We are a small model-making workshop that supplies schools and puppet theatres. They ask for an articulated left hand, worn over the user's own left hand and worked by the fingers inside it.

1. Volume is 50 a year. Direct cost, assembly included, should stay under 180 euros each.
2. There is no money for tooling that takes years to pay back. One person assembles the hands at a bench with hand tools.
3. It works without batteries or a mains supply.
4. It fits a user's hand 69 mm wide and 25 mm thick, with fingers up to 16 mm and a thumb up to 22 mm across. It stays on when the fingers relax.
5. The thumb and four fingers each curl alone or in any combination, without catching on each other, and open again when released. Each finger closes through at least 160° in all, and the thumb through 120°.
6. A full curl takes no more than 8 N and 25 mm of travel from one of the user's fingers.
7. It picks up and holds a ball of 48 to 65 mm weighing up to 46 g, whichever way the hand is turned.
8. It survives an excited user: 50 N from each finger, all five at once. It also survives a 10 N knock on any fingertip, backward or sideways.
9. It weighs no more than 180 g, so that a child can hold it up through a lesson.
10. Open, it goes into a storage tray 220 mm long, 210 mm wide and 110 mm deep. It also stands upright on a table by itself.
11. Anything that stretches or frays in normal use can be renewed with hand tools, without taking the finger joints apart.

The designer's answer:

**What the user's hand and the loads fix**

The user's five digits are the only power source.

- All five pulling give 5 × 50 = 250 N, which must react against the user's own hand inside the product.
- A 10 N knock acts on a long lever. On the ring finger the middle of the tip is 73.7 mm from the root pin, so the root sees 10 × 73.7 = 737 N·mm.
- The 69 × 25 mm hand goes into a round cuff. Behind a grip bar its far corner lies 39.4 mm from the axis. A 90 mm cuff with 2 mm walls leaves a 43 mm inside radius.

**How a digit bends and reopens**

| Choice | Options | Result |
|---|---|---|
| Hinge | Flexible strip along the back | Each joint needs an open wedge on the palm side: 2 × 19 × tan 22.5° = 16 mm on a 19 mm finger. That spoils the grip. |
| | **Pinned ball in a cup** | The pin is central, so the palm side stays closed to a 0.5 mm gap. |
| Drive | Rods and links | Every joint beyond the roots needs another link and two pins: 14 links and 28 pins more. |
| | **One cord per digit** | It folds all the joints and lets them wrap round a ball. |
| Return | Second cord | The user would have to pull to open as well. |
| | **Elastic along the back** | It opens the digit on release. |
| Finger joints | Three of 60° | Fewer parts, but longer segments wrap a ball less closely, and more of each tongue is cut away. |
| | **Four of 45°** | 180° in all; the thumb has three, for 135°. |

**The joint, used 19 times**

Each segment has a slotted ball at its foot. It turns on a 7.6 mm wide tongue standing in the cup below. The slot is 8.1 mm wide, so there is 0.25 mm on each side.

The tongue is also both stops. At 0° the ball's back lands on the tongue's shoulder. The tongue's front leans back 22° and the slot's front leans forward 23°, so they meet at 45°.

The pin is a coiled stainless spring pin, 3 × 14 mm. It grips a drilled hole in both cheeks and runs free in the tongue's 3.3 mm bore. A solid dowel would need closely reamed holes. The hole is blind, and its floor locates the pin. The 14 mm length fits inside the thinnest finger, 15.1 mm across at its root pin, so one pin serves everywhere.

The five tongues on the cuff carry a whole digit's leverage. They are 8.6 mm wide, in 9.1 mm slots. Their eyes have 2.75 mm of material over the bore, against 1.35 mm elsewhere, and 1 mm fillets at the flanks.

**Cord arm: effort against travel**

The cord runs 6 mm in front of the pins. The elastic, in a way 5.3 mm behind them, pulls an estimated 1.8 N open and 2.7 N curled. At an arm of about 5 mm that is 9 to 13.5 N·mm per hinge, against about 4 N·mm from a level finger's own weight.

The little finger is the worst case. Its cord turns about 150° in the cuff and 135° more before the last joint. At a friction of 0.2 the last joint sees e^(−0.2 × 4.97) = 0.37 of the pull.

- **6 mm arm:** 13.5 / (6 × 0.37) = 6.1 N, and 4 × 6 × 0.785 = 19 mm of travel.
- **4 mm arm:** 9.1 N, over the limit.
- **8 mm arm:** 25 mm of travel, and the cord would lie outside the 7.5 mm radius of the index root.

A 1 mm slit in each ball passes over the cord as the joint folds. The 2 mm ways can therefore be straight and drilled.

**Keeping five digits apart**

The digits splay from 38° on the thumb's side to 42° on the little finger's. Each digit's pins are also rolled about its length: 75° for the thumb, 3° to 14° for the fingers. The fingers fold side by side and the thumb crosses the palm.

**Inside the cuff**

The finger rings have 19 mm bores and the thumb's has 24 mm. Finger lanes are 19.5 mm apart and neighbouring rings are staggered in depth, because each ring is 21.5 mm wide. A small screw clamps each cord, so its length suits the user without retying.

The grip bar lies in the fork of the user's thumb. With all 250 N at mid-length and the ends taken as free to turn, 250 × 82 / 4 = 5,125 N·mm. On a section modulus of 124 mm³ that is 41 MPa, against about 48 MPa for PA12 along its layers. The glued ends lower it. A strap through the bar's ends holds the hand on.

**Making 29 different shapes, 50 times a year**

Digits taper and differ in length, so the 32 printed pieces have 29 shapes. Moulds at an assumed 2,000 euros each come to 58,000 euros, or 1,160 euros per hand in the first year. That rules them out against 180 euros. Filament printing would need supports inside the cups and hollows. Nylon powder needs none, but every hollow must let its powder out.

| Pieces | Material | Process | What it asks of the shape |
|---|---|---|---|
| Cuff with arch, tongues and cord guides | PA12 | Powder printed base down, tumbled, drilled | Wide tongues, thick eyes and fillets, as tongue loads cross the layers |
| 19 digit segments | PA12 | Powder printed on their side, jig drilled | 1 mm walls, straight ways, tongue along the layers |
| 5 tip caps | PA12 | Powder printed, tumbled | Snap fits, no screws |
| Palm plate, 5 rings | PA12 | Powder printed flat, pilots drilled | Plain screw bosses |
| Grip bar | PA12 | Powder printed flat | Hollow, vented at its ends |
| 19 pins | Stainless spring steel | Bought | One size |
| 7 screws, 2.2 mm | Steel | Bought | Two lengths |
| Cords, elastics, strap | Polyethylene braid, sheathed elastic, fabric | Bought, cut | Knot seats, clamps and strap slots |

**Assembly and renewal**

Each digit is pinned together on the bench, then pinned to the cuff, from thumb to little finger. The middle finger goes on before the ring finger, which would block its pin. A wire loop draws cord and elastic through the straight digit, and they are knotted at the open tip. Then come the caps, the palm plate with its two screws, the rings, and last the grip with its strap, glued into two pockets.

To renew a line, the cap and palm plate come off. No pin is drawn. The strap opens and pulls out of its slots.

**Check against the brief**

| Need | Verdict |
|---|---|
| 50 a year, no long-term tooling, hand assembly | Met: printing, drilling jigs and hand tools |
| 180 euros | Not costed; printing without moulds, one pin size and snap caps serve it. Before release it needs a printing quote and a timed assembly |
| No batteries or mains | Met |
| User's hand | Met for the sizes given: 39.4 mm to the far corner in a 43 mm radius, and 19 and 24 mm rings for 16 and 22 mm digits; a broad adult hand doesn't fit. Strap hold to be tested |
| Separate movement, no catching | To be tested; the smallest gap is estimated at 1.4 mm before joint play |
| Opening on release | To be tested: the elastic's 9 N·mm beats the weight's 4 N·mm, but friction isn't counted; a digit that sticks needs a stronger elastic, within the 8 N |
| Closing angles | Met: 180° and 135°, against 160° and 120° |
| 8 N | To be tested: 6.1 N, and it rises quickly with friction |
| 25 mm travel | Met: about 19 mm |
| Ball | To be tested at 48 and 65 mm with 46 g, the hand turned every way. The little finger closes beside a 55 mm ball without pressing it. If a ball slips, the fingertips need rubber pads |
| 50 N per finger | To be tested; the cord guides' roots are estimated at up to 34 MPa, against 42 MPa across the layers |
| 10 N knock | Not shown; sideways the root tongues are estimated at up to 40 MPa, and 43 MPa at the ring finger's upper edge, against 42 MPa across the layers. That finger must change as below, then be tested |
| 180 g | Met on estimates of 127 to 145 g |
| Tray | Met: about 200 × 183 × 95 mm, in 220 × 210 × 110 mm |
| Stands alone | Met: with all 53 g of digits 80 mm to one side, the centre of 145 g moves 29 mm, inside the 47 mm base radius |
| Renewal | To be tested: the thumb's cap is freed with a wire through the folded joint's open back. If that fails, its tip needs a release window like the fingers' |

The thinnest margin is a sideways knock. At the mouth of its bore a root tongue 7.6 mm wide would see a local peak estimated at 40 to 45 MPa with the tightest pin, against 42 MPa across the layers. At the upper figure it breaks, so all five are 8.6 mm wide. The tilting pin bears on the bore's two mouths, and its load there falls at least as fast as the width grows: 45 × 7.6 / 8.6 = 40 MPa at most for a knock at the tip's middle. The upper edge of the ring finger's bevel lies 6 mm farther out, which makes it 40 × 79.7 / 73.7 = 43 MPa. So that finger must become shorter, or its root thicker, with a wider tongue and a longer pin.

The width takes grip on the pin from the cheeks. The shorter grip is 6.6 − 4.55 = 2.05 mm long, against 2.55 mm in the other joints. With 11.5 mm between the middles of the two grips, a knock at that upper edge puts 797 / 11.5 = 69 N on each, or 69 / (2.05 × 3) = 11 MPa on average, against about 48 MPa. The pin's spring and tilt add to that. Those tongues are tested first, together with the hold of their pins.

I accept one compromise. The thumb stops just short of the index finger's flank, so it can't pinch thin things.

One hazard stays open. A folded joint opens a wedge at its back, as wide as the tongue, which can nip skin lightly as it closes. Even at the wedge's inner end, 4.8 mm from the pin, the elastic and the finger's weight press with no more than (13.5 + 4) / 4.8 = 3.6 N. Children will touch it, and a hand that pushes a curled digit straight presses much harder. The wedge therefore needs a cover, which isn't in the model yet. The instructions, still to be written, must also say that digits are opened only by relaxing the rings.

design.py (build123d, millimetres) builds the pieces and their assembly, and ends with product, the parts list, where each made piece names the folder of its shop programs. Its other words: bodies: what moves as one, the first standing still; joins: how the copies of a body hold; joints: a tree, each at 0 in the pose drawn; stops: copies that meet at the end of a range; couples: gears, screws, belts and cables; cables: drawn only; order: each copy with the way it comes from, and how far; show: about six seconds of the product at work; in_place: wound, tied or threaded where it sits; yearly: how many are made in a year; spec: the ratings, loads, sizes and flows of such a product; drives: what moves each axis; tools: tool points with their payload. Part 1 of 2:

FILE: design.py
import math
from collections import namedtuple

from build123d import *


# Cuff. The palm faces -Y.
CUFF_D = 90
BASE_D = 95
TOP_D = 88
FLARE_H = 30
STEP_H = 91  # top of the tube, on each side of the front lip
CUFF_WALL = 2
FRONT_LIP_W = 69
FRONT_LIP_H = 103
FRONT_LIP_END_H = 98
SHOULDER_SLOPE = 50  # from the tube in to the arch
EDGE_BREAK = 0.5

# Arch, and the palm plate that closes it
ARCH_R = 42
ARCH_X, ARCH_Z = 2, 83
OPENING_R = 35
OPENING_Z = 86
PALM_RECESS = 2.5
PALM_T = 1.2
PALM_FOOT = 88  # it stands on the rail
PALM_PLAY = 0.2
LEDGE_W, LEDGE_T = 2, 1.2  # behind the palm plate
PALM_BOSS_D, PALM_BOSS_H = 5.5, 6.5

# Digits: root, splay from upright, roll, diameters at root and tip, then along the digit the lip of each joint and the tip; bevel of the tip
Digit = namedtuple("Digit", "name root splay roll root_d tip_d lips tip bevel")
KNUCKLE_Y = 17  # the three upper fingers stand behind the rim
THUMB_Y, LITTLE_Y = -8, -7  # these two stand in front of the rim
# The roll turns a digit's pins about its length. The fingers fold side by side, 2 apart or more however each is bent, and the thumb closes to within 1.5 of the index's flank
THUMB = Digit("thumb", (-48, THUMB_Y, 88), -38, 75, 15.5, 20, (-5, 12.5, 27.5), 37.5, None)
INDEX = Digit("index", (-17, KNUCKLE_Y, 124.5), -12, 4, 15, 19.5, (-3.5, 13, 30, 51), 67.5, 35)
MIDDLE = Digit("middle", (13, KNUCKLE_Y, 124.5), 2, -3, 15, 18.5, (-2.5, 12.5, 30, 51), 68.5, 35)
RING = Digit("ring", (35, KNUCKLE_Y, 110.5), 18, -5, 16.5, 18.5, (-6, 23, 40, 58), 73, 33)
LITTLE = Digit("little", (44.5, LITTLE_Y, 81), 42, -14, 19.5, 24, (1, 18.5, 35.5, 52.5), 69, 39)
DIGITS = (THUMB, INDEX, MIDDLE, RING, LITTLE)
UPPERS = (INDEX, MIDDLE, RING)

# Joint: a ball turns in the cup below it, pinned to the cup's tongue
FOLD = 45  # range of every hinge
WALL = 1  # segments are hollow
BALL_RATIO = 1.05  # ball to digit, so that the seam stays narrow
GAP = 0.5  # ball to cup
LIP_T = 0.8
TONGUE_W = 7.6  # along the pin; it reaches back to the digit's skin
TONGUE_LEAN = 22  # of its front face, toward the back
EYE_R = 3  # the tongue round the pin
DRUM_R = 4.4  # behind the eye; the elastic bends over it
HEAD_PLAY = 0.4  # over eye and drum
SIDE_PLAY = 0.25  # tongue to each cheek
WEB_T = 3.6  # carries both ways
RIB_T = 1.6  # across the web, from the cheeks to the cup's floor
HOLLOW_END = 3.5  # walls below the lip; the hollow ends blunt, so that its powder comes out
BOSS_D = 5.6  # cheeks round the pin
PIN_D, PIN_L = 3, 14  # coiled spring pin ISO 8751; it springs out against a drilled hole of 3 in both cheeks
PIN_FITTED_D = 3.1  # as it stands in the nylon cheeks, which give; it is sold at 3.15 to 3.35
PIN_STOP = 6.6  # from the digit's middle to the flat floor of that hole, on which the pin is pressed home
PIN_BORE_D = 3.3  # drilled through the tongue, in which the pin runs
PIN_WAY_D, PIN_WAY_L = 3.5, 24  # room for the thumb's root pin and its punch beside the arch
LEAD_IN = 0.3

# Roots
KNUCKLE_L = 16  # down into the arch
SEAT_WALL = 2  # round each root, inside the cuff
SEAT_DROP = 1  # the index's seat is this much deeper, so that its bell mouth lies clear of the sloping wall
SEAT_EDGE_R = 1.5  # of the two seats that the user's fingers can reach
ROOT_TONGUE_W = 8.6  # the cuff's tongues are wider than the others, against a sideways knock on a fingertip; the cheeks keep 2 of grip on the pin
CROWN = DRUM_R - EYE_R  # the cuff's tongues take a whole digit's leverage across the layers, so their eyes rise this much higher, to the drum's top
STOP_BLOCK_Y, STOP_BLOCK_H = 1.5, 2  # a root's ball is solid from this far in front of its pin and up to this height: folded, it lands there on the tongue
ROOT_FILLET = 1  # on each flank of the cuff's tongues
RUN_OUT = 0.15  # a radius ends this far past the face that it blends into
PATCH_W = 15.8  # the thumb's knuckle, whose front rises in a rounded patch
PATCH_DEPTH = 20
PATCH_TOP = 1.5  # above the thumb's root pin
ROOT_L = 26  # oblique roots, before they are trimmed to the cuff
SKIRT_L = 17  # below the little finger's root pin, where its skirt is cut off blunt
SKIRT_GAP = 0.7  # to the cuff
ANCHOR_D = 5  # inside the cuff, a boss on whose square end an elastic's lower knot lies
ANCHOR_DEPTHS = {THUMB: 21, INDEX: 18, MIDDLE: 16, RING: 17, LITTLE: 16}  # from the root pin down to that end, which stands clear of the sloping wall

# Tip caps
CAP_T = 1
CAP_EDGE_R = 0.4
SPIGOT_H, SPIGOT_T = 2, 0.8
SPIGOT_PLAY = 0.2
LEG_W, LEG_L, LEG_GAP = 3.5, 7, 0.6  # snap leg at the back of a finger's cap; a pin through the tip's window frees it
BARB, BARB_L = 0.45, 1.3  # over the edge that it catches, and its lead-in
BARB_PLAY = 0.1
NAIL_TILT, NAIL_OFFSET, NAIL_SEAT_D = 45, 7.5, 10.5  # the thumb's cap is on its back
NAIL_COLLAR = 2
NAIL_POST, NAIL_ARM, NAIL_BARB = 55, 110, 30  # degrees of its spigot: two posts, each with a curved snap arm that ends in a barb

# Rigging
CORD_D = 0.6  # braided polyethylene
CORD_ARM = 6  # from each hinge line
WAY_D = 2  # two straight, drilled ways run up each digit: the cord's in front of the pins, the elastic's behind
SLIT_W = 1  # in the front of each ball: it passes over the cord as the joint folds, so that the way can be straight and drilled
SLIT_R = 4  # the cord bends over this at the slit's top
BELL_R = 2.5  # where a cord leaves its seat
KNOT_Z = 2  # in a tip, the seat of the elastic's upper knot above the pin
KNOT_D, KNOT_BORE = 2.2, 0.9  # the cord's stopper knot, a figure of eight in its doubled end, and the hole in its seat, drilled out to 1
KNOT_SEAT_T = 2
BRIDGE_R = 7  # in a fingertip, an arch from cheek to cheek over the tongue; the knot lies against its back
SADDLE_H, SADDLE_R = 4.9, 4.3  # leads a finger's cord from the slit up to the bridge, and keeps its arm as the tip folds
KNOT_TILT = 6  # the bridge's hole rises toward the front, so that its drill passes over the tip's rim
THUMB_KNOT_Z = 6.5  # the thumb's dome has room for the knot's seat straight above the slit
ELASTIC_D = 1.5  # sheathed elastic cord, stretched by 30% with the hand open
GUIDE_D, GUIDE_W, GUIDE_T, GUIDE_R = 2, 9, 5, 2.2  # an eye for a cord, rounded at both mouths
GUIDE_EDGE_R = 0.7
GUIDE_PITCH, GUIDE_Y, GUIDE_STAGGER = 19.5, 6.5, 7.5  # one lane for each of the user's fingers; neighbouring rings pass behind each other
THUMB_GUIDE_X, THUMB_GUIDE_Y = -7, -25  # in front of the fingertips
LITTLE_GUIDE_Y = -2  # on a hanger under the rail; its ring passes behind the grip
HANGER_T = 4
CARRIER_FILLET = 2  # where the thumb's arm, the hanger and the rail meet the cuff's wall
SIDE_GUIDE_Z = 73  # thumb and little finger are shorter
PULL_BORE, THUMB_BORE, PULL_W = 19, 24, 6
PULL_SIDE, PULL_END = 1.25, 3  # a ring's wall beside the finger, and above and below it
PULL_EDGE_R = 0.5
PULL_EYE_D, PULL_EYE_BORE, PULL_EYE_T = 5, 2, 3.5
CLAMP_X, CLAMP_D, CLAMP_SINK = 7, 6, 1.5  # beside the eye, the boss of the screw that clamps the cord; its face lies this far in
PULL_HANG = 2  # guide to ring with the hand open; let out to suit the user's fingers

# Screws for plastics, 2.2
SCREW_D, SCREW_HEAD_D, SCREW_HEAD_H = 2.2, 4.2, 1.8
PALM_SCREW_L, CLAMP_SCREW_L = 9.5, 4.5
PILOT_D, CLEAR_D = 1.7, 2.4

# Grip and strap
GRIP_L, GRIP_H, GRIP_T, GRIP_WALL = 82, 16, 6, 1.2
GRIP_Y, GRIP_FOOT = -9, 2.5
GRIP_END_L, GRIP_END_H = 9, 23  # a solid chord of 4.5 runs above and below each of the strap's slots
GRIP_TAPER = 6  # from the bar up to each end
GRIP_VENT_H = 6  # the hollow narrows to this in the ends, well inside the slots, and lets its powder out there
GRIP_SEAT, GRIP_POCKET_H, GRIP_POCKET_WALL = 3, 12, 2
GLUE_GAP = 0.15
STRAP_W, STRAP_T, STRAP_LAP = 13, 1, 40  # hook-and-loop tape
STRAP_PLAY = 0.5  # in its slots
HAND_W, HAND_T = 69, 25  # the hand that it is drawn round

RING_PULL = 50  # N, one finger's full pull
PAYLOAD_D = 55  # the ball that it grasps; it holds 48 to 65

FAR = 60  # length of cutters that run out into the air
WAY_Y = CORD_ARM + CORD_D / 2 - WAY_D / 2  # the cord lies on the front of its way
KNOT_Y = CORD_ARM + CORD_D / 2 - KNOT_BORE / 2
SADDLE_Y = CORD_ARM - CORD_D / 2
BRIDGE_HOLE_Z = SADDLE_H + CORD_D / 2
CORNER_Z = CORD_ARM * math.tan(math.radians(FOLD / 2))  # where the cord bends in a folded joint, above the pin
CORD_PER_HINGE = CORD_ARM * math.radians(FOLD)
PALM_BACK = PALM_RECESS + PALM_T
RAIL_Z = PALM_FOOT - GUIDE_T
GRIP_Z = GRIP_FOOT + GRIP_END_H / 2
FOOT = (Align.CENTER, Align.CENTER, Align.MIN)
HEAD = (Align.CENTER, Align.CENTER, Align.MAX)
GUIDES = {
    THUMB: (THUMB_GUIDE_X, THUMB_GUIDE_Y, SIDE_GUIDE_Z),
    INDEX: (-1.5 * GUIDE_PITCH, GUIDE_Y, RAIL_Z),
    MIDDLE: (-0.5 * GUIDE_PITCH, GUIDE_Y + GUIDE_STAGGER, RAIL_Z),
    RING: (0.5 * GUIDE_PITCH, GUIDE_Y, RAIL_Z),
    LITTLE: (1.5 * GUIDE_PITCH, LITTLE_GUIDE_Y, SIDE_GUIDE_Z),
}
PALM_SCREWS = [(x, GUIDE_Y) for x in (-GUIDE_PITCH, 0)]  # between the cords


# Layout. A segment's origin is its lower pin: X along the pin, Z along the digit, -Y the way it folds. Side profiles lie in YZ.

Joint = namedtuple("Joint", "pivot rise ball cup cheek")


def toward(angle, length=1):
    """A step in a side profile: 0 is down the digit, 90 toward its back."""
    return Vector(math.sin(math.radians(angle)), -math.cos(math.radians(angle))) * length


def radius(digit, station):
    return (digit.root_d + (digit.tip_d - digit.root_d) * station / digit.tip) / 2


def is_tip(digit, k):
    return k == len(digit.lips) - 1


def tongue_width(k):
    return ROOT_TONGUE_W if k == 0 else TONGUE_W


def joint(digit, k):
    """Pin's place along the digit and above the lip, radii of ball and cup, and half the width over the cheeks."""
    lip = digit.lips[k]
    ball = BALL_RATIO * radius(digit, lip)
    rise = math.sqrt((ball + GAP) ** 2 - (radius(digit, lip) - LIP_T) ** 2)
    return Joint(lip + rise, rise, ball, ball + GAP, radius(digit, lip + rise))


def span(digit, k):
    """Pin to pin, or pin to tip."""
    return (digit.tip if is_tip(digit, k) else joint(digit, k + 1).pivot) - joint(digit, k).pivot


def place(digit, k):
    return Pos(digit.root) * Rot(0, digit.splay, 0) * Pos(0, 0, joint(digit, k).pivot) * Rot(0, 0, digit.roll)


def upright(digit):
    """Undoes the roll: bevels, caps and the thumb's patch face the way that the palm does."""
    return Rot(0, 0, -digit.roll)


def pin_line(digit, k):
    """Z along a pin, toward the side from which it is pressed in: the flank that is turned to the back of the hand."""
    blocked = k == 0 and digit != THUMB  # a neighbour or the arch bars that side of a finger's root, so its hole opens on the outer flank
    return Rot(0, math.copysign(90, -digit.roll if blocked else digit.roll), 0)


def seat_depth(digit):
    """From the root pin down to the inside of the cuff."""
    return joint(digit, 0).cup + SEAT_WALL + (SEAT_DROP if digit == INDEX else 0)


# Features that the joints share

def shank(digit, k, low, high, extra=0):
    """The digit's cone, between two heights above a pin."""
    pivot = joint(digit, k).pivot
    with BuildPart() as cone:
        with Locations((0, 0, low)):
            Cone(radius(digit, pivot + low) + extra, radius(digit, pivot + high) + extra, high - low, align=FOOT)
    return cone.part


def ball_end(hinge, inset):
    """Trims a segment's foot to its ball."""
    with BuildPart() as keep:
        Sphere(hinge.ball - inset)
        Box(FAR, FAR, FAR, align=FOOT)
    return keep.part


def blank(digit, k, inset=0):
    """A segment's outer form, or with an inset its hollow: ball, cone, and cup or tip."""
    lower, length = joint(digit, k), span(digit, k)
    if not is_tip(digit, k):
        top = length - joint(digit, k + 1).rise - HOLLOW_END * inset
    else:
        top = length if digit == THUMB else length + digit.tip_d
    with BuildPart() as body:
        with BuildSketch(Plane.XZ):
            Polygon((0, -lower.cup), (radius(digit, lower.pivot - lower.cup) - inset, -lower.cup),
                    (radius(digit, lower.pivot + top) - inset, top), (0, top), align=None)
            if not is_tip(digit, k):
                with Locations((0, length)):
                    Circle(joint(digit, k + 1).cup + inset, mode=Mode.SUBTRACT)
            elif digit == THUMB:
                with BuildLine():
                    dome = CenterArc((0, length), digit.tip_d / 2 - inset, 0, 90)
                    Polyline(dome @ 1, (0, length), dome @ 0)
                make_face()
        revolve(axis=Axis.Z)
        add(ball_end(lower, inset), mode=Mode.INTERSECT)
    return body.part


def oblique_blank():
    """The little finger's root: its cone runs on past the ball as a skirt, coped to the cuff all through its fold."""
    lower, upper, length = joint(LITTLE, 0), joint(LITTLE, 1), span(LITTLE, 0)
    with BuildPart() as cope:
        for angle in (0, FOLD / 2, FOLD):
            add((place(LITTLE, 0) * Rot(angle, 0, 0)).inverse() * cuff_cone(FLARE_H, FRONT_LIP_H, SKIRT_GAP))
        Sphere(lower.ball, mode=Mode.SUBTRACT)
        split(bisect_by=Plane.XY, keep=Keep.BOTTOM)
    with BuildPart() as body:
        add(shank(LITTLE, 0, -SKIRT_L, length - upper.rise))
        add(cope.part, mode=Mode.SUBTRACT)
        with Locations((0, 0, length)):
            Sphere(upper.cup, mode=Mode.SUBTRACT)
    return body.part


def blade(lean, width, play=0, crown=0):
    """The tongue's side outline, or the slot in which it swings: a leaning front face, the eye, the drum, and behind them a level shoulder."""
    front = toward(lean - 90, EYE_R)
    toe = front + toward(lean, FAR / 2)
    with BuildPart() as prism:
        with BuildSketch(Plane.YZ):
            Circle(DRUM_R + play)
            Rectangle(FAR, EYE_R + crown + play, align=(Align.MIN, Align.MIN), mode=Mode.INTERSECT)
            Circle(EYE_R + play)
            if crown:
                with Locations((0, crown / 2)):
                    SlotCenterToCenter(crown, 2 * (EYE_R + play), rotation=90)
            Polygon((0, 0), front, toe, (FAR / 2, toe.Y), (FAR / 2, 0), align=None)
        extrude(amount=width / 2, both=True)
    return prism.part


def root_fillets(hinge, lean, play=0):
    """Between the flanks of a root's tongue and its cup; with play, the rounding of the cheeks that clears them."""
    aside = ROOT_TONGUE_W / 2 + ROOT_FILLET
    centre = Vector(aside, math.sqrt((hinge.cup + RUN_OUT - ROOT_FILLET) ** 2 - aside**2))
    rim = centre.normalized() * (hinge.cup + GAP)
    with BuildPart() as fillets:
        with BuildSketch(Plane.XZ):
            Polygon((0, centre.Y), centre, (rim.X + play, rim.Y), (rim.X + play, FAR), (0, FAR), align=None)
            with Locations(centre):
                Circle(ROOT_FILLET - play, mode=Mode.SUBTRACT)
            mirror(about=Plane.YZ)
        revolve(axis=Axis.X)
        add(blade(lean, FAR), mode=Mode.INTERSECT)
        if not play:
            split(bisect_by=Plane.XY.offset(-hinge.rise), keep=Keep.BOTTOM)
    return fillets.part


def tongue(digit, k, depth):
    """Fills the back of a cup and runs on the pin. Its shoulder is the open joint's stop, and its front face the folded joint's."""
    with BuildPart() as body:
        add(blade(TONGUE_LEAN, tongue_width(k), crown=CROWN if k == 0 else 0))
        Cylinder(PIN_BORE_D / 2, FAR, rotation=(0, 90, 0), mode=Mode.SUBTRACT)
        chamfer(body.edges().filter_by(GeomType.CIRCLE).filter_by(lambda edge: edge.radius < EYE_R - LEAD_IN), LEAD_IN)
        if k == 0:
            add(root_fillets(joint(digit, k), TONGUE_LEAN))
        add(shank(digit, k, -depth, DRUM_R + GAP), mode=Mode.INTERSECT)
    return body.part


def saddle():
    """Side outline of what a finger's cord runs over in its tip."""
    with BuildSketch() as outline:
        with Locations((0, SADDLE_H)):
            Rectangle(SADDLE_Y, SADDLE_H + CORD_ARM, align=(Align.MAX, Align.MAX))
        fillet(outline.vertices().sort_by_distance((-SADDLE_Y, SADDLE_H))[0], SADDLE_R)
    return outline.sketch


def knot_seat(digit):
    """In a tip, what takes the cord's pull, clear of the slit: the thumb's raised web, or a finger's bridge with the saddle in front of it."""
    with BuildPart() as seat:
        if digit == THUMB:
            with Locations((0, -EYE_R, 0)):
                Box(WEB_T, FAR, THUMB_KNOT_Z, align=(Align.CENTER, Align.MAX, Align.MIN))
        else:
            Cylinder(BRIDGE_R, KNOT_SEAT_T, rotation=(90, 0, 0))
            split(bisect_by=Plane.XY, keep=Keep.TOP)
            extrude(Plane.YZ * saddle(), amount=WEB_T / 2, both=True)
    return seat.part


def knot_place(digit):
    """Where a cord enters the hole of its knot's seat, with Z along the hole."""
    if digit == THUMB:
        return Pos(0, -KNOT_Y, THUMB_KNOT_Z - KNOT_SEAT_T)
    return Pos(0, -KNOT_SEAT_T / 2, BRIDGE_HOLE_Z) * Rot(-90 - KNOT_TILT, 0, 0)


def fork(digit, k):
    """What is cut from a ball: the slot in which the tongue swings, the cord's slit, and the pin's blind hole with its lead-in."""
    hinge, seat = joint(digit, k), PIN_D / 2
    corner, top = Vector(-CORD_ARM - CORD_D / 6, CORNER_Z + CORD_D / 2), CORNER_Z + SLIT_R / 2
    with BuildPart() as hole:
        with BuildSketch(Plane.XZ):
            Polygon((0, -PIN_STOP), (seat, -PIN_STOP), (seat, hinge.cheek - LEAD_IN), (seat + 2 * LEAD_IN, hinge.cheek + LEAD_IN), (0, hinge.cheek + LEAD_IN), align=None)
        revolve(axis=Axis.Z)
    with BuildPart() as cutter:
        add(blade(TONGUE_LEAN - FOLD, tongue_width(k) + 2 * SIDE_PLAY, HEAD_PLAY, crown=CROWN if k == 0 else 0))
        if k == 0:
            add(root_fillets(hinge, TONGUE_LEAN - FOLD, SIDE_PLAY))
        with BuildSketch(Plane.YZ) as slit:
            Polygon((-WAY_Y, top), (corner.X, top), corner, corner + toward(-FOLD, FAR / 2), (-WAY_Y, -FAR / 2), align=None)
            fillet(slit.vertices().sort_by_distance(corner)[0], SLIT_R)
            if is_tip(digit, k) and digit != THUMB:  # opens wide in front of the saddle, so that the cord passes free
                with Locations((-SADDLE_Y, 0)):
                    Rectangle(WAY_D, top, align=(Align.MAX, Align.MIN))
                add(saddle(), mode=Mode.SUBTRACT)
        extrude(amount=SLIT_W / 2, both=True)
        add(pin_line(digit, k) * hole.part)
    return cutter.part


def straight_way(y, low, high, diameter=WAY_D):
    with BuildPart() as passage:
        with Locations((0, y, low)):
            Cylinder(diameter / 2, high - low, align=FOOT)
    return passage.part


def cuff_radius(z):
    """Outside of the tube, above its flare."""
    return (CUFF_D + (TOP_D - CUFF_D) * (z - FLARE_H) / (STEP_H - FLARE_H)) / 2


def cuff_cone(low, high, extra=0):
    with BuildPart() as cone:
        with Locations((0, 0, low)):
            Cone(cuff_radius(low) + extra, cuff_radius(high) + extra, high - low, align=FOOT, rotation=(0, 0, 90))
    return cone.part


def tip_plane(digit):
    """The face on which a cap lies, in the tip segment."""
    end = Pos(0, 0, span(digit, len(digit.lips) - 1)) * upright(digit)
    if digit == THUMB:
        return Plane(end * Rot(-NAIL_TILT, 0, 0)).offset(NAIL_OFFSET)
    return Plane(end * Rot(digit.bevel, 0, 0)).offset(-CAP_T)


def tip_bore(digit, height):
    """Radius of a tip's hollow, at a height above its pin."""
    return radius(digit, joint(digit, len(digit.lips) - 1).pivot + height) - WALL


def catch_height(digit):
    """Above a finger's last pin: the edge of the window under which its cap's barb catches."""
    bevel = math.radians(digit.bevel)
    return span(digit, len(digit.lips) - 1) - CAP_T / math.cos(bevel) + (digit.tip_d / 2 - WALL - SPIGOT_T) * math.tan(bevel) - LEG_L


# Segments

def segment(digit, k):
    """A thin shell with a middle web: a slotted ball below, and above either a cup with its tongue or the seat of a cap."""
    lower, length, tip = joint(digit, k), span(digit, k), is_tip(digit, k)
    with BuildPart() as hollow:
        add(blank(digit, k, WALL))
        Cylinder(BOSS_D / 2, FAR, rotation=(0, 90, 0), mode=Mode.SUBTRACT)
        with Locations((0, 0, KNOT_Z if tip else length)):
            Box(WEB_T, FAR, FAR, align=HEAD, mode=Mode.SUBTRACT)
        if not tip:
            Box(FAR, RIB_T, FAR, align=FOOT, mode=Mode.SUBTRACT)
        else:
            add(knot_seat(digit), mode=Mode.SUBTRACT)
        if k == 0:
            with Locations((0, -STOP_BLOCK_Y, STOP_BLOCK_H)):
                Box(FAR, FAR, FAR, align=(Align.CENTER, Align.MAX, Align.MAX), mode=Mode.SUBTRACT)
        if tip and digit == THUMB:  # leaves a collar for the cap's barbs
            split(bisect_by=tip_plane(digit).offset(-NAIL_COLLAR), keep=Keep.BOTTOM)
    with BuildPart() as link:
        add(oblique_blank() if (digit, k) == (LITTLE, 0) else blank(digit, k))
        add(hollow.part, mode=Mode.SUBTRACT)
        add(fork(digit, k), mode=Mode.SUBTRACT)
        if not tip:
            with Locations((0, 0, length)):
                add(tongue(digit, k + 1, joint(digit, k + 1).cup + GAP))
            for y in (-WAY_Y, WAY_Y):
                add(straight_way(y, -lower.cup, length + EYE_R), mode=Mode.SUBTRACT)
        else:
            split(bisect_by=tip_plane(digit), keep=Keep.BOTTOM)
            add(knot_place(digit) * straight_way(0, -KNOT_SEAT_T, KNOT_SEAT_T + GAP, KNOT_BORE), mode=Mode.SUBTRACT)
            add(straight_way(WAY_Y, -lower.cup, KNOT_Z), mode=Mode.SUBTRACT)
            if digit == THUMB:
                with Locations(tip_plane(digit)):
                    Cylinder(NAIL_SEAT_D / 2, NAIL_COLLAR + GAP, align=HEAD, mode=Mode.SUBTRACT)
            else:
                with Locations(upright(digit) * Pos(0, WAY_Y + WAY_D / 2, catch_height(digit))):  # the barb's window
                    Box(LEG_W + LEG_GAP, FAR, BARB_L + GAP, align=(Align.CENTER, Align.MIN, Align.MAX), mode=Mode.SUBTRACT)
    return link.part


def snap_profile(face, top, catch, lean=0):
    """Section of a snap's wall and barb: it stands just inside a bore of radius face, which widens by lean up to the top."""
    outer, inner, edge = face - SPIGOT_PLAY, face - SPIGOT_PLAY - SPIGOT_T, catch - BARB_PLAY
    return [(inner + lean, top), (inner, edge - BARB_L), (outer, edge - BARB_L), (face + BARB, edge), (outer, edge), (outer + lean, top)]


def cap(digit):
    """Closes a fingertip over its knots: a flat oval whose spigot hooks under the bevel's front, with a snap leg at the back."""
    k, seat, catch = len(digit.lips) - 1, tip_plane(digit), catch_height(digit)
    with BuildPart() as spigot:
        add(shank(digit, k, -BOSS_D, FAR, -WALL - SPIGOT_PLAY))
        add(shank(digit, k, -BOSS_D, FAR, -WALL - SPIGOT_PLAY - SPIGOT_T), mode=Mode.SUBTRACT)
        split(bisect_by=seat, keep=Keep.BOTTOM)
        split(bisect_by=seat.offset(-SPIGOT_H), keep=Keep.TOP)
        chamfer(spigot.faces().filter_by(seat).sort_by(Axis.Z)[0].outer_wire().edges(), LEAD_IN)
        Box(WEB_T + 2 * GAP, FAR, FAR, align=(Align.CENTER, Align.MAX, Align.CENTER), mode=Mode.SUBTRACT)  # clears the web
        with Locations((0, 0, BOSS_D / 2 + GAP)):  # and the pin's bosses
            Box(FAR, BOSS_D + 2 * GAP, FAR, align=HEAD, mode=Mode.SUBTRACT)
        with Locations(upright(digit)):
            Box(LEG_W + 2 * LEG_GAP, FAR, FAR, align=(Align.CENTER, Align.MIN, Align.CENTER), mode=Mode.SUBTRACT)
    with BuildPart() as leg:
        top = catch + LEG_L + SPIGOT_H
        with BuildSketch(Plane.XZ):
            Polygon(*snap_profile(tip_bore(digit, catch), top, catch, tip_bore(digit, top) - tip_bore(digit, catch)), align=None)
        revolve(axis=Axis.Z)
        with Locations(upright(digit)):
            Box(LEG_W, FAR, FAR, align=(Align.CENTER, Align.MIN, Align.CENTER), mode=Mode.INTERSECT)
        split(bisect_by=seat, keep=Keep.BOTTOM)
    with BuildPart() as lid:
        add(shank(digit, k, -digit.tip_d, FAR))
        split(bisect_by=seat, keep=Keep.TOP)
        split(bisect_by=seat.offset(CAP_T), keep=Keep.BOTTOM)
        fillet(lid.faces().filter_by(GeomType.PLANE).sort_by(Axis.Z)[-1].edges(), CAP_EDGE_R)
        add([spigot.part, leg.part])
    return lid.part


def nail_snap():
    """Half of the spigot of the thumb's cap: a post, and an arm that springs in as its barb passes the collar."""
    inner, foot = NAIL_SEAT_D / 2 - SPIGOT_PLAY - SPIGOT_T, -NAIL_COLLAR - BARB_PLAY - BARB_L
    with BuildPart() as snap:
        for start, arc, top in ((0, NAIL_POST, GAP), (NAIL_POST, NAIL_ARM - NAIL_BARB, -GAP)):
            with BuildSketch(Plane.XZ.rotated((0, 0, start))):
                with Locations((inner, top)):
                    Rectangle(SPIGOT_T, top - foot, align=(Align.MIN, Align.MAX))
            revolve(axis=Axis.Z, revolution_arc=arc)
        with BuildSketch(Plane.XZ.rotated((0, 0, NAIL_POST + NAIL_ARM - NAIL_BARB))):
            Polygon(*snap_profile(NAIL_SEAT_D / 2, -GAP, -NAIL_COLLAR), align=None)
        revolve(axis=Axis.Z, revolution_arc=NAIL_BARB)
    return snap.part


def make_thumb_root():
    return segment(THUMB, 0)


def make_thumb_second():
    return segment(THUMB, 1)


def make_thumb_tip():
    return segment(THUMB, 2)


def make_thumb_cap():
    """A slice of the thumb's dome, snapped in over its knots."""
    with BuildPart() as nail:
        with Locations(tip_plane(THUMB).offset(-NAIL_OFFSET)):
            Sphere(THUMB.tip_d / 2)
        split(bisect_by=tip_plane(THUMB), keep=Keep.TOP)
        with Locations(tip_plane(THUMB)):
            with PolarLocations(0, 2):
                add(nail_snap())
    return nail.part


def make_index_root():
    return segment(INDEX, 0)


def make_index_second():
    return segment(INDEX, 1)


def make_index_third():
    return segment(INDEX, 2)


def make_index_tip():
    return segment(INDEX, 3)


def make_index_cap():
    return cap(INDEX)


def make_middle_root():
    return segment(MIDDLE, 0)


def make_middle_second():
    return segment(MIDDLE, 1)


def make_middle_third():
    return segment(MIDDLE, 2)


def make_middle_tip():
    return segment(MIDDLE, 3)


def make_middle_cap():
    return cap(MIDDLE)


def make_ring_root():
    return segment(RING, 0)


def make_ring_second():
    return segment(RING, 1)


def make_ring_third():
    return segment(RING, 2)


def make_ring_tip():
    return segment(RING, 3)


def make_ring_cap():
    return cap(RING)


def make_little_root():
    return segment(LITTLE, 0)


def make_little_second():
    return segment(LITTLE, 1)


def make_little_third():
    return segment(LITTLE, 2)


def make_little_tip():
    return segment(LITTLE, 3)


def make_little_cap():
    return cap(LITTLE)


# Cuff

def cuff_form(inset=0):
    """Flared tube, shoulder and arch as one body, or with an inset the room in them."""
    slope = math.radians(SHOULDER_SLOPE)
    knee = Vector(TOP_D / 2 - inset, STEP_H - inset * math.tan((math.pi / 2 - slope) / 2))
    crest = knee + Vector(-math.cos(slope), math.sin(slope)) * ARCH_R / 2
    with BuildPart() as form:
        with BuildSketch(Plane.YZ):
            with BuildLine():
                wall = Line(knee, (CUFF_D / 2 - inset, FLARE_H))
                flare = TangentArc(wall @ 1, (BASE_D / 2 - inset, 0), tangent=wall % 1)
                Polyline(flare @ 1, (0, 0), (0, crest.Y), crest, knee)
            make_face()
        revolve(axis=Axis.Z)
    with BuildPart() as arch:
        with Locations((ARCH_X, 0, ARCH_Z)):
            Sphere(ARCH_R - inset, rotation=(90, 0, -90))
        split(bisect_by=Plane.XY.offset(PALM_FOOT), keep=Keep.TOP)
        add(form.part)
    return arch.part


def opening(inset=0):
    with BuildSketch(Plane.XZ) as arch:
        with Locations((0, OPENING_Z)):
            Circle(OPENING_R - inset)
        with Locations((0, PALM_FOOT)):
            Rectangle(CUFF_D, FAR, align=(Align.CENTER, Align.MIN), mode=Mode.INTERSECT)
    return arch.sketch


def swing(digit):
    """The room through which a root segment folds."""
    hinge, to_rim = joint(digit, 0), -digit.root[1]
    with BuildPart() as room:
        add(shank(digit, 0, -hinge.rise, KNUCKLE_L, GAP))
        if digit not in UPPERS:  # a square notch in the tube's edge, which leaves no points
            with Locations(upright(digit) * Pos(0, to_rim, -hinge.rise)):
                Box(2 * KNUCKLE_L, to_rim + hinge.cup + GAP, KNUCKLE_L, align=(Align.CENTER, Align.MAX, Align.MIN))
        if digit == THUMB:  # the patch stays
            add(upright(THUMB) * patch_outline(), mode=Mode.SUBTRACT)
        for angle in (FOLD / 2, FOLD):
            add(Rot(angle, 0, 0) * shank(digit, 0, 0, KNUCKLE_L, GAP - RUN_OUT))
    return place(digit, 0) * room.part


def front_lip():
    """Its ends are cut square to the wall, and all its edges are broken."""
    half_angle = math.degrees(math.asin(FRONT_LIP_W / TOP_D))
    with BuildPart() as lip:
        add(cuff_cone(STEP_H, FRONT_LIP_H + EDGE_BREAK))
        add(cuff_cone(STEP_H, FRONT_LIP_H + EDGE_BREAK, -CUFF_WALL), mode=Mode.SUBTRACT)
        with BuildSketch(Plane.XZ):
            with BuildLine():
                edge = ThreePointArc((-FRONT_LIP_W / 2, FRONT_LIP_END_H), (0, FRONT_LIP_H), (FRONT_LIP_W / 2, FRONT_LIP_END_H))
                Polyline(edge @ 1, (FRONT_LIP_W / 2, PALM_FOOT), (-FRONT_LIP_W / 2, PALM_FOOT), edge @ 0)
            make_face()
        extrude(amount=FAR, mode=Mode.INTERSECT)
        with BuildSketch():
            Polygon((0, 0), toward(-half_angle, CUFF_D), toward(half_angle, CUFF_D), align=None)
        extrude(amount=2 * FAR, mode=Mode.INTERSECT)
        chamfer([edge for edge in lip.edges() if edge.center().Z > STEP_H + EDGE_BREAK], LEAD_IN)
    return lip.part


def patch_outline():
    """The patch as seen from the palm's side, about the thumb's root pin."""
    with BuildPart() as outline:
        with Locations((0, 0, PATCH_TOP - PATCH_W / 2 - GAP)):
            Cylinder(PATCH_W / 2 + GAP, FAR, rotation=(90, 0, 0), align=FOOT)
    return outline.part


def thumb_patch():
    """The thumb's knuckle: an oval stub that runs down into the cuff. Its front rises over the ball as a rounded patch."""
    with BuildPart() as keep:
        with Locations((0, 0, -joint(THUMB, 0).rise)):
            Box(FAR, FAR, FAR, align=HEAD)
        add(patch_outline())
    with BuildPart() as patch:
        with BuildSketch(Plane.XY.offset(-ROOT_L)):
            Ellipse(PATCH_W / 2, PATCH_DEPTH / 2)
        extrude(amount=ROOT_L + KNUCKLE_L)
        add(keep.part, mode=Mode.INTERSECT)
    return place(THUMB, 0) * upright(THUMB) * patch.part


def side_seat(digit):
    """Backs the cup of the thumb or the little finger inside the cuff."""
    with BuildPart() as seat:
        add(shank(digit, 0, -seat_depth(digit), -joint(digit, 0).rise - GAP, SEAT_WALL))
        fillet(seat.edges().filter_by(GeomType.CIRCLE), SEAT_EDGE_R)
    return place(digit, 0) * seat.part


def root_ways(digit):
    """Through a root's seat into the cuff: the elastic's way, which runs on through its boss, and the cord's, which ends in a bell mouth."""
    mouth = -seat_depth(digit) - RUN_OUT
    with BuildPart() as bell:
        with BuildSketch(Plane.XZ):
            with Locations((0, mouth)):
                Rectangle(WAY_D / 2 + BELL_R, BELL_R, align=(Align.MIN, Align.MIN))
                Rectangle(WAY_D / 2, -mouth, align=(Align.MIN, Align.MIN))
            with Locations((WAY_D / 2 + BELL_R, mouth + BELL_R)):
                Circle(BELL_R, mode=Mode.SUBTRACT)
        revolve(axis=Axis.Z)
    with BuildPart() as ways:
        add(Pos(0, -WAY_Y, 0) * bell.part)
        if digit == LITTLE:  # its mouth lies against the wall, which stays whole
            add(place(digit, 0).inverse() * cuff_cone(FLARE_H, STEP_H, -CUFF_WALL - RUN_OUT), mode=Mode.INTERSECT)
            add(straight_way(-WAY_Y, mouth - WAY_D, 0))
        add(straight_way(WAY_Y, -ANCHOR_DEPTHS[digit] - GAP, EYE_R))
    return place(digit, 0) * ways.part


def guide_eye():
    """What is cut for a pull cord: a hole that is rounded at both mouths."""
    with BuildPart() as eye:
        with BuildSketch(Plane.XZ):
            with Locations((0, -RUN_OUT)):
                Rectangle(GUIDE_D / 2 + GUIDE_R, GUIDE_T + 2 * RUN_OUT, align=(Align.MIN, Align.MIN))
            with Locations((GUIDE_D / 2, -RUN_OUT)):
                RectangleRounded(GUIDE_W, GUIDE_T + 2 * RUN_OUT, GUIDE_R, align=(Align.MIN, Align.MIN), mode=Mode.SUBTRACT)
        revolve(axis=Axis.Z)
    return eye.part


def thumb_guide():
    """A rounded arm that widens from its eye out to the cuff's wall."""
    x, y, z = GUIDES[THUMB]
    length = CUFF_D / 2 - math.hypot(x, y)
    with BuildPart() as arm:
        with BuildSketch():
            with BuildLine():
                flank = Line((length, GUIDE_W), (0, GUIDE_W / 2))
                nose = TangentArc(flank @ 1, (0, -GUIDE_W / 2), tangent=flank % 1)
                Polyline(nose @ 1, (length, -GUIDE_W), flank @ 0)
            make_face()
        extrude(amount=GUIDE_T)
        fillet(arm.edges().filter_by(Plane.XY), GUIDE_EDGE_R)
    return Pos(x, y, z) * Rot(0, 0, math.degrees(math.atan2(y, x))) * arm.part


def little_guide():
    """A hanger in the corner of rail and wall, whose foot reaches forward with the eye. It leaves the wall free for the ways of the root."""
    x, y, z = GUIDES[LITTLE]
    with BuildPart() as hanger:
        with BuildSketch(Plane.XY.offset(z)):
            with Locations((x, y)):
                Circle(GUIDE_W / 2)
                Rectangle(GUIDE_W, GUIDE_Y - y, align=(Align.CENTER, Align.MIN))
        extrude(amount=GUIDE_T)
        with Locations((x - GUIDE_W / 2, GUIDE_Y, z)):
            Box(CUFF_D / 2 - x + GUIDE_W / 2, HANGER_T, RAIL_Z + GUIDE_T / 2 - z, align=(Align.MIN, Align.CENTER, Align.MIN))
        fillet(hanger.edges().filter_by(lambda edge: edge.center().Z < RAIL_Z).filter_by(lambda edge: edge.length > GUIDE_T), GUIDE_EDGE_R)
    return hanger.part


def rail():
    """From wall to wall under the arch: it carries the palm plate, the eyes of the three upper cords, and the little finger's hanger."""
    with BuildPart() as beam:
        with BuildSketch(Plane.XY.offset(RAIL_Z)) as outline:
            with Locations((0, GUIDE_Y)):
                Rectangle(CUFF_D, 2 * (GUIDE_Y - PALM_RECESS))
            with Locations(GUIDES[MIDDLE][:2]):
                SlotCenterPoint((0, -GUIDE_STAGGER / 3), (0, 0), GUIDE_W)
            fillet([corner for corner in outline.vertices() if abs(corner.X) < GUIDE_PITCH and abs(corner.Y - 2 * GUIDE_Y + PALM_RECESS) < GAP], GUIDE_R)
        extrude(amount=GUIDE_T)
        fillet(beam.edges().group_by(Axis.Z)[0], GUIDE_EDGE_R)
    return beam.part


def grip_pockets():
    """A block on each side of the wall for the grip's ends."""
    with BuildPart() as blocks:
        for side in (-1, 1):
            with Locations((side * (GRIP_L / 2 + GRIP_SEAT), GRIP_Y, GRIP_FOOT + GRIP_END_H - GRIP_POCKET_H)):
                Box(4 * GRIP_SEAT, GRIP_T + 2 * GRIP_POCKET_WALL, GRIP_POCKET_H + GRIP_POCKET_WALL, align=FOOT)
        fillet(blocks.edges().filter_by(Axis.X).group_by(Axis.Z)[-1], GRIP_T / 2)
    return blocks.part


def make_cuff():
    """Wrist and palm in one piece: tube, front lip, arch, a cup and tongue for each digit, the thumb's patch, and the guides of the cords."""
    with BuildPart() as room:
        add(cuff_form(CUFF_WALL))
        for carrier in (thumb_guide(), little_guide()):
            add(carrier, mode=Mode.SUBTRACT)
            fillet(room.edges(Select.NEW), CARRIER_FILLET)
        add(rail(), mode=Mode.SUBTRACT)  # filleted at the thumb's side; the hanger braces its other end
        fillet(room.edges(Select.NEW).filter_by(lambda edge: edge.center().X < 0), CARRIER_FILLET)
        with Locations((0, 0, STEP_H)):  # the arch's rim
            Box(BASE_D, PALM_BACK + LEDGE_T, FAR, align=(Align.CENTER, Align.MIN, Align.MIN), mode=Mode.SUBTRACT)
        for digit in UPPERS:  # seats of the roots
            add(place(digit, 0) * shank(digit, 0, -seat_depth(digit), KNUCKLE_L, SEAT_WALL), mode=Mode.SUBTRACT)
        add(place(RING, 0) * Rot(FOLD, 0, 0) * shank(RING, 0, 0, KNUCKLE_L, SEAT_WALL), mode=Mode.SUBTRACT)  # backing where it folds into the arch
        for digit in (THUMB, LITTLE):
            add(side_seat(digit), mode=Mode.SUBTRACT)
        for digit in DIGITS:  # bosses for the elastics' knots
            add(place(digit, 0) * straight_way(WAY_Y, -ANCHOR_DEPTHS[digit], -joint(digit, 0).cup, ANCHOR_D), mode=Mode.SUBTRACT)
        add(grip_pockets(), mode=Mode.SUBTRACT)
    with BuildPart() as cuff:
        add(cuff_form())
        with Locations((0, 0, STEP_H)):
            Box(BASE_D, FAR, FAR, align=(Align.CENTER, Align.MAX, Align.MIN), mode=Mode.SUBTRACT)
        for digit in UPPERS:
            add(place(digit, 0) * shank(digit, 0, -KNUCKLE_L, -joint(digit, 0).rise))
        add(thumb_patch())
        add(room.part, mode=Mode.SUBTRACT)
        chamfer(cuff.faces().sort_by(Axis.Z)[0].edges(), EDGE_BREAK)
        add(front_lip())
        extrude(opening(), amount=PALM_BACK, dir=(0, 1, 0), mode=Mode.SUBTRACT)
        extrude(opening(LEDGE_W), amount=PALM_BACK + LEDGE_T, dir=(0, 1, 0), mode=Mode.SUBTRACT)
        with BuildSketch(Plane.YZ):  # the grip comes in from below
            with Locations((GRIP_Y, GRIP_FOOT)):
                SlotOverall(2 * GRIP_END_H, GRIP_T + 2 * GLUE_GAP, rotation=90)
        extrude(amount=GRIP_L / 2 + GLUE_GAP, both=True, mode=Mode.SUBTRACT)

        for digit in DIGITS:
            hinge = joint(digit, 0)
            add(swing(digit), mode=Mode.SUBTRACT)
            with Locations(place(digit, 0)):
                Sphere(hinge.cup, mode=Mode.SUBTRACT)
            if digit == LITTLE:  # has no knuckle outside the cuff: its tongue runs on down to the wall
                with BuildPart(mode=Mode.PRIVATE) as inside:
                    add(cuff_cone(FLARE_H, STEP_H, -CUFF_WALL / 2))
                    add(place(digit, 0) * shank(digit, 0, -hinge.cup - GAP, DRUM_R, GAP), mode=Mode.SUBTRACT)
                add(place(digit, 0) * tongue(digit, 0, ROOT_L) - inside.part)
            else:
                add(place(digit, 0) * tongue(digit, 0, hinge.cup + GAP))
            add(root_ways(digit), mode=Mode.SUBTRACT)
        with Locations(place(THUMB, 0) * pin_line(THUMB, 0) * Pos(0, 0, joint(THUMB, 0).cheek)):
            Cylinder(PIN_WAY_D / 2, PIN_WAY_L, align=FOOT, mode=Mode.SUBTRACT)
        with Locations(*GUIDES.values()):
            add(guide_eye(), mode=Mode.SUBTRACT)
        with Locations(*((*at, RAIL_Z) for at in PALM_SCREWS)):
            Cylinder(CLEAR_D / 2, GUIDE_T, align=FOOT, mode=Mode.SUBTRACT)
    return cuff.part


def make_palm_plate():
    """Closes the arch, and comes off for rigging. No cord pulls on it."""
    with BuildPart() as plate:
        extrude(opening(PALM_PLAY).moved(Pos(0, PALM_RECESS, 0)), amount=PALM_T, dir=(0, 1, 0))
        chamfer(plate.faces().sort_by(Axis.Y)[-1].edges().filter_by(GeomType.CIRCLE), LEAD_IN)
        with BuildSketch(Plane.XY.offset(PALM_FOOT)):
            with Locations(*PALM_SCREWS):
                Circle(PALM_BOSS_D / 2)
                Rectangle(PALM_BOSS_D, GUIDE_Y - PALM_BACK, align=(Align.CENTER, Align.MAX))
        extrude(amount=PALM_BOSS_H)
        with Locations(*((*at, PALM_FOOT) for at in PALM_SCREWS)):
            Cylinder(PILOT_D / 2, PALM_BOSS_H, align=FOOT, mode=Mode.SUBTRACT)
    return plate.part


def eye_height(bore):
    """From a ring's centre up to its eye."""
    return bore / 2 + PULL_END + PULL_EYE_BORE / 2


def clamp_place(bore):
    """The face on a ring against which the screw's head clamps the cord."""
    reach = (bore + CLAMP_D) / 2 + PULL_SIDE
    return Pos(CLAMP_X, CLAMP_SINK - PULL_W / 2, math.sqrt(reach**2 - CLAMP_X**2)) * Rot(90, 0, 0)


def pull_ring(bore):
    """The cord takes two turns through the eye and ends under the screw's head, so that its length is set without a knot.
    With its digit curled, a ring turns up into the cuff's open top, where a driver reaches the screw."""
    with BuildPart() as ring:
        with BuildSketch(Plane.XZ):
            Ellipse(bore / 2 + PULL_SIDE, bore / 2 + PULL_END)
            Circle(bore / 2, mode=Mode.SUBTRACT)
        extrude(amount=PULL_W / 2, both=True)
        fillet(ring.edges().filter_by(GeomType.LINE, reverse=True), PULL_EDGE_R)
        with Locations(Pos(0, 0, eye_height(bore)) * Rot(90, 0, 0)):
            Cylinder(PULL_EYE_D / 2, PULL_EYE_T)
            Cylinder(PULL_EYE_BORE / 2, PULL_W, mode=Mode.SUBTRACT)
        with Locations(clamp_place(bore)):
            Cylinder(CLAMP_D / 2, CLAMP_SCREW_L + LEAD_IN, align=HEAD)
            Cylinder(SCREW_HEAD_D / 2 + LEAD_IN, PULL_W, align=FOOT, mode=Mode.SUBTRACT)
            Cylinder(PILOT_D / 2, PULL_W, align=HEAD, mode=Mode.SUBTRACT)
    return ring.part


def make_pull_ring():
    return pull_ring(PULL_BORE)


def make_thumb_ring():
    return pull_ring(THUMB_BORE)


def grip_half(middle_h, end_h, thickness):
    """Half of the bar, or of its hollow: a round-edged section that tapers to another height at the end."""
    end = GRIP_L / 2 - GRIP_END_L
    with BuildPart() as half:
        for x, height in ((0, middle_h), (end - GRIP_TAPER, middle_h), (end, end_h), (GRIP_L / 2, end_h)):
            with BuildSketch(Plane.YZ.offset(x)):
                SlotOverall(height, thickness, rotation=90)
        loft(ruled=True)
    return half.part


def make_grip():  # lies in the fork of the user's thumb and takes the pull of all five rings; the strap runs through its ends
    with BuildPart() as bar:
        add(grip_half(GRIP_H, GRIP_END_H, GRIP_T))
        chamfer(bar.faces().sort_by(Axis.X)[-1].edges(), EDGE_BREAK)
        add(grip_half(GRIP_H - 2 * GRIP_WALL, GRIP_VENT_H, GRIP_T - 2 * GRIP_WALL), mode=Mode.SUBTRACT)
        with BuildSketch(Plane.XZ):  # slots with round ends, which leave no corner to crack from
            with Locations(((HAND_W + STRAP_T) / 2, 0)):
                SlotOverall(STRAP_W + 2 * STRAP_PLAY, STRAP_T + 2 * STRAP_PLAY, rotation=90)
        extrude(amount=GRIP_T, both=True, mode=Mode.SUBTRACT)
        mirror(about=Plane.YZ)
    return bar.part


# Bought pieces

def make_pin():
    with BuildPart() as pin:
        Cylinder(PIN_FITTED_D / 2, PIN_L, align=FOOT)
        chamfer(pin.edges().filter_by(GeomType.CIRCLE), PIN_D / 10)
        Cylinder(PIN_D / 3, PIN_L, align=FOOT, mode=Mode.SUBTRACT)
    return pin.part


def screw(length):  # pan head and point; its recess and thread aren't drawn
    shank_r, head_r = SCREW_D / 2, SCREW_HEAD_D / 2
    with BuildPart() as body:
        with BuildSketch(Plane.XZ):
            Polygon((0, -length), (shank_r / 5, -length), (shank_r, 0.8 * SCREW_D - length), (shank_r, 0), (head_r, 0),
                    (head_r, 0.6 * SCREW_HEAD_H), (2 * head_r / 3, SCREW_HEAD_H), (0, SCREW_HEAD_H), align=None)
        revolve(axis=Axis.Z)
    return body.part


def make_palm_screw():
    return screw(PALM_SCREW_L)


def make_clamp_screw():
    return screw(CLAMP_SCREW_L)


def make_strap():  # round the back of the user's hand and through the grip, in front of which it closes on itself
    with BuildPart() as loop:
        with BuildSketch():
            for extra, mode in ((STRAP_T, Mode.ADD), (0, Mode.SUBTRACT)):
                with BuildSketch(mode=mode) as outline:
                    with Locations((0, HAND_T / 2)):
                        Rectangle(HAND_W + 2 * extra, GRIP_T + HAND_T + 2 * extra)
                    fillet(outline.vertices().group_by(Axis.Y)[-1], HAND_T / 2 + extra)
                    fillet(outline.vertices().group_by(Axis.Y)[0], STRAP_PLAY + extra)
            with Locations((0, -GRIP_T / 2 - STRAP_T)):
                Rectangle(STRAP_LAP, STRAP_T, align=(Align.CENTER, Align.MAX))
        extrude(amount=STRAP_W / 2, both=True)
    return loop.part


# Places of the small pieces

def tip_place(digit):
    return place(digit, len(digit.lips) - 1)


def pin_place(digit, k):
    return place(digit, k) * pin_line(digit, k) * Pos(0, 0, -PIN_STOP)


def ring_bore(digit):
    return THUMB_BORE if digit == THUMB else PULL_BORE


def pull_place(digit):
    """A ring hangs plumb under its guide. The fingers hook forward through theirs, and the thumb across the palm."""
    return Pos(GUIDES[digit]) * Pos(0, 0, -PULL_HANG - PULL_EYE_D / 2 - eye_height(ring_bore(digit))) * Rot(0, 0, 90 if digit == THUMB else 0)

HINGES = [(digit, k) for digit in DIGITS for k in range(len(digit.lips))]

if __name__ == "__main__":
    pin, finger_ring, palm_screw, clamp_screw = make_pin(), make_pull_ring(), make_palm_screw(), make_clamp_screw()
    assembly = Compound(children=[
        Location() * make_cuff(),  # Cuff-1
        Location() * make_palm_plate(),  # Palm plate-1
        Pos(0, GRIP_Y, GRIP_Z) * make_grip(),  # Grip-1
        Pos(0, GRIP_Y, GRIP_Z) * make_strap(),  # Strap-1
        place(THUMB, 0) * make_thumb_root(),  # Thumb root-1
        place(THUMB, 1) * make_thumb_second(),  # Thumb second-1
        place(THUMB, 2) * make_thumb_tip(),  # Thumb tip-1
        tip_place(THUMB) * make_thumb_cap(),  # Thumb cap-1
        place(INDEX, 0) * make_index_root(),  # Index root-1
        place(INDEX, 1) * make_index_second(),  # Index second-1
        place(INDEX, 2) * make_index_third(),  # Index third-1
        place(INDEX, 3) * make_index_tip(),  # Index tip-1
        tip_place(INDEX) * make_index_cap(),  # Index cap-1
        place(MIDDLE, 0) * make_middle_root(),  # Middle root-1
        place(MIDDLE, 1) * make_middle_second(),  # Middle second-1
        place(MIDDLE, 2) * make_middle_third(),  # Middle third-1
        place(MIDDLE, 3) * make_middle_tip(),  # Middle tip-1
        tip_place(MIDDLE) * make_middle_cap(),  # Middle cap-1
        place(RING, 0) * make_ring_root(),  # Ring root-1
        place(RING, 1) * make_ring_second(),  # Ring second-1
        place(RING, 2) * make_ring_third(),  # Ring third-1
        place(RING, 3) * make_ring_tip(),  # Ring tip-1
        tip_place(RING) * make_ring_cap(),  # Ring cap-1
        place(LITTLE, 0) * make_little_root(),  # Little root-1
        place(LITTLE, 1) * make_little_second(),  # Little second-1
        place(LITTLE, 2) * make_little_third(),  # Little third-1
        place(LITTLE, 3) * make_little_tip(),  # Little tip-1
        tip_place(LITTLE) * make_little_cap(),  # Little cap-1
        *[pin_place(digit, k) * pin for digit, k in HINGES],  # Pin
        pull_place(THUMB) * make_thumb_ring(),  # Thumb ring-1
        *[pull_place(digit) * finger_ring for digit in DIGITS[1:]],  # Pull ring
        *[pull_place(digit) * clamp_place(ring_bore(digit)) * clamp_screw for digit in DIGITS],  # Clamp screw
        *[Pos(*at, RAIL_Z) * Rot(180, 0, 0) * palm_screw for at in PALM_SCREWS],  # Palm screw
    ])


# The product

def part_name(digit, k):
    return f"{digit.name} {'tip' if is_tip(digit, k) else ('root', 'second', 'third')[k]}"


def body_name(digit, k):
    return part_name(digit, k) if k >= 0 else "cuff"


def copy_name(digit, k):
    return f"{body_name(digit, k).capitalize()}-1"


def pin_name(digit, k):
    return f"Pin-{HINGES.index((digit, k)) + 1}"


def cap_name(digit):
    return f"{digit.name.capitalize()} cap-1"


def ring_name(digit):
    return "Thumb ring-1" if digit == THUMB else f"Pull ring-{DIGITS.index(digit)}"


def clamp_name(digit):
    return f"Clamp screw-{DIGITS.index(digit) + 1}"


def spot(frame, point=(0, 0, 0)):
    return [round(v, 3) for v in (frame * Pos(point)).position]


def way(frame, direction):
    return [round(v, 5) for v in (frame * Pos(direction)).position - frame.position]


def station(digit, k, owner, y, z):
    """A point of a line that runs up the digit, placed from pin k."""
    return [body_name(digit, owner), spot(place(digit, k), (0, y, z)), way(place(digit, k), (0, 0, 1))]


def pull_cord(digit):
    """From the ring up through its guide and the seat's bell mouth, then straight up the digit, and in the tip through the seat of its stopper knot."""
    up, eye, last = [0, 0, 1], Vector(GUIDES[digit]), len(digit.lips) - 1
    top, mouth = eye + (0, 0, GUIDE_T), Vector(spot(place(digit, 0), (0, -WAY_Y, -seat_depth(digit))))
    across, level = list((mouth - top).normalized()), Vector(mouth.X - top.X, mouth.Y - top.Y).normalized()
    line = [[f"{digit.name} pull", spot(pull_place(digit), (0, 0, eye_height(ring_bore(digit)))), up], ["cuff", list(eye + (0, 0, GUIDE_T / 2)), up],
            ["cuff", list(top + level * GUIDE_R + (0, 0, CORD_D)), across], ["cuff", list(mouth - level * CORD_D), across]]
    for k in range(last + 1):
        line.append(station(digit, k, k - 1, -CORD_ARM, -math.sqrt(joint(digit, k).cup ** 2 - CORD_ARM**2)))
        if k < last or digit == THUMB:
            line.append(station(digit, k, k, -CORD_ARM, CORNER_Z))
    if digit != THUMB:
        for angle in (0, 30, 60):  # over the saddle
            over = tip_place(digit) * Pos(0, SADDLE_R - SADDLE_Y, SADDLE_H - SADDLE_R) * Rot(-angle, 0, 0)
            line.append([part_name(digit, last), spot(over, (0, -SADDLE_R - CORD_D / 2, 0)), way(over, (0, 0, 1))])
    hole = tip_place(digit) * knot_place(digit)
    line += [[part_name(digit, last), spot(hole, (0, 0, z)), way(hole, (0, 0, 1))] for z in (0, KNOT_SEAT_T + KNOT_D / 2)]
    return {"d": CORD_D, "finish": "white plastic", "through": line}


def return_elastic(digit):
    """Straight up the back of the digit, stretched between a knot inside the cuff and one in the tip."""
    line = [station(digit, 0, -1, WAY_Y, -ANCHOR_DEPTHS[digit] - WAY_D)]
    for k in range(len(digit.lips)):
        line += [station(digit, k, k - 1, WAY_Y, -GAP), station(digit, k, k, WAY_Y, KNOT_Z)]
    return {"d": ELASTIC_D, "finish": "white rubber", "through": line}


def pinning(digit, k):
    return {"put": [pin_name(digit, k)], "from": way(pin_place(digit, k), (0, 0, 1)), "travel": PIN_STOP + digit.tip_d / 2 + GAP}


def building(digit):
    """A digit is pinned together on the bench, and then to the cuff."""
    along = way(place(digit, 0), (0, 0, 1))
    steps = [{"put": [copy_name(digit, 0)]}]
    for k in range(1, len(digit.lips)):
        steps += [{"put": [copy_name(digit, k)], "from": along, "travel": KNUCKLE_L}, pinning(digit, k)]
    return [{"group": digit.name, "steps": steps}, {"put": [f"@{digit.name}"], "from": along, "travel": ROOT_L}, pinning(digit, 0)]


def ringing(digit):
    """A ring gets its screw on the bench, and is drawn up under its guide on the cord's tail."""
    steps = [{"put": [ring_name(digit)]}, {"put": [clamp_name(digit)], "from": way(pull_place(digit), (0, -1, 0)), "travel": PULL_W}]
    aside = [[0, GRIP_POCKET_WALL, 0]] if digit == LITTLE else []  # past the grip's pocket
    return [{"group": f"{digit.name} pull", "steps": steps}, {"put": [f"@{digit.name} pull"], "path": [*aside, [0, 0, -STEP_H]]}]


def cap_way(digit):
    return way(tip_place(digit), tip_plane(digit).z_dir if digit == THUMB else (0, 0, 1))


def stroke(digit):
    return len(digit.lips) * CORD_PER_HINGE


def curl(**shares):
    return {f"{digit.name} pull": shares.get(digit.name, 0) * stroke(digit) for digit in DIGITS}


PRINTED = ["cuff", "palm plate", "grip", "pull ring", "thumb ring", *(part_name(digit, k) for digit, k in HINGES), *(f"{digit.name} cap" for digit in DIGITS)]

bodies = {"cuff": ["Cuff-1"]} | {part_name(digit, k): [copy_name(digit, k), pin_name(digit, k)] for digit, k in HINGES}
for digit in DIGITS:
    bodies[part_name(digit, len(digit.lips) - 1)].append(cap_name(digit))
    bodies[f"{digit.name} pull"] = [ring_name(digit), clamp_name(digit)]
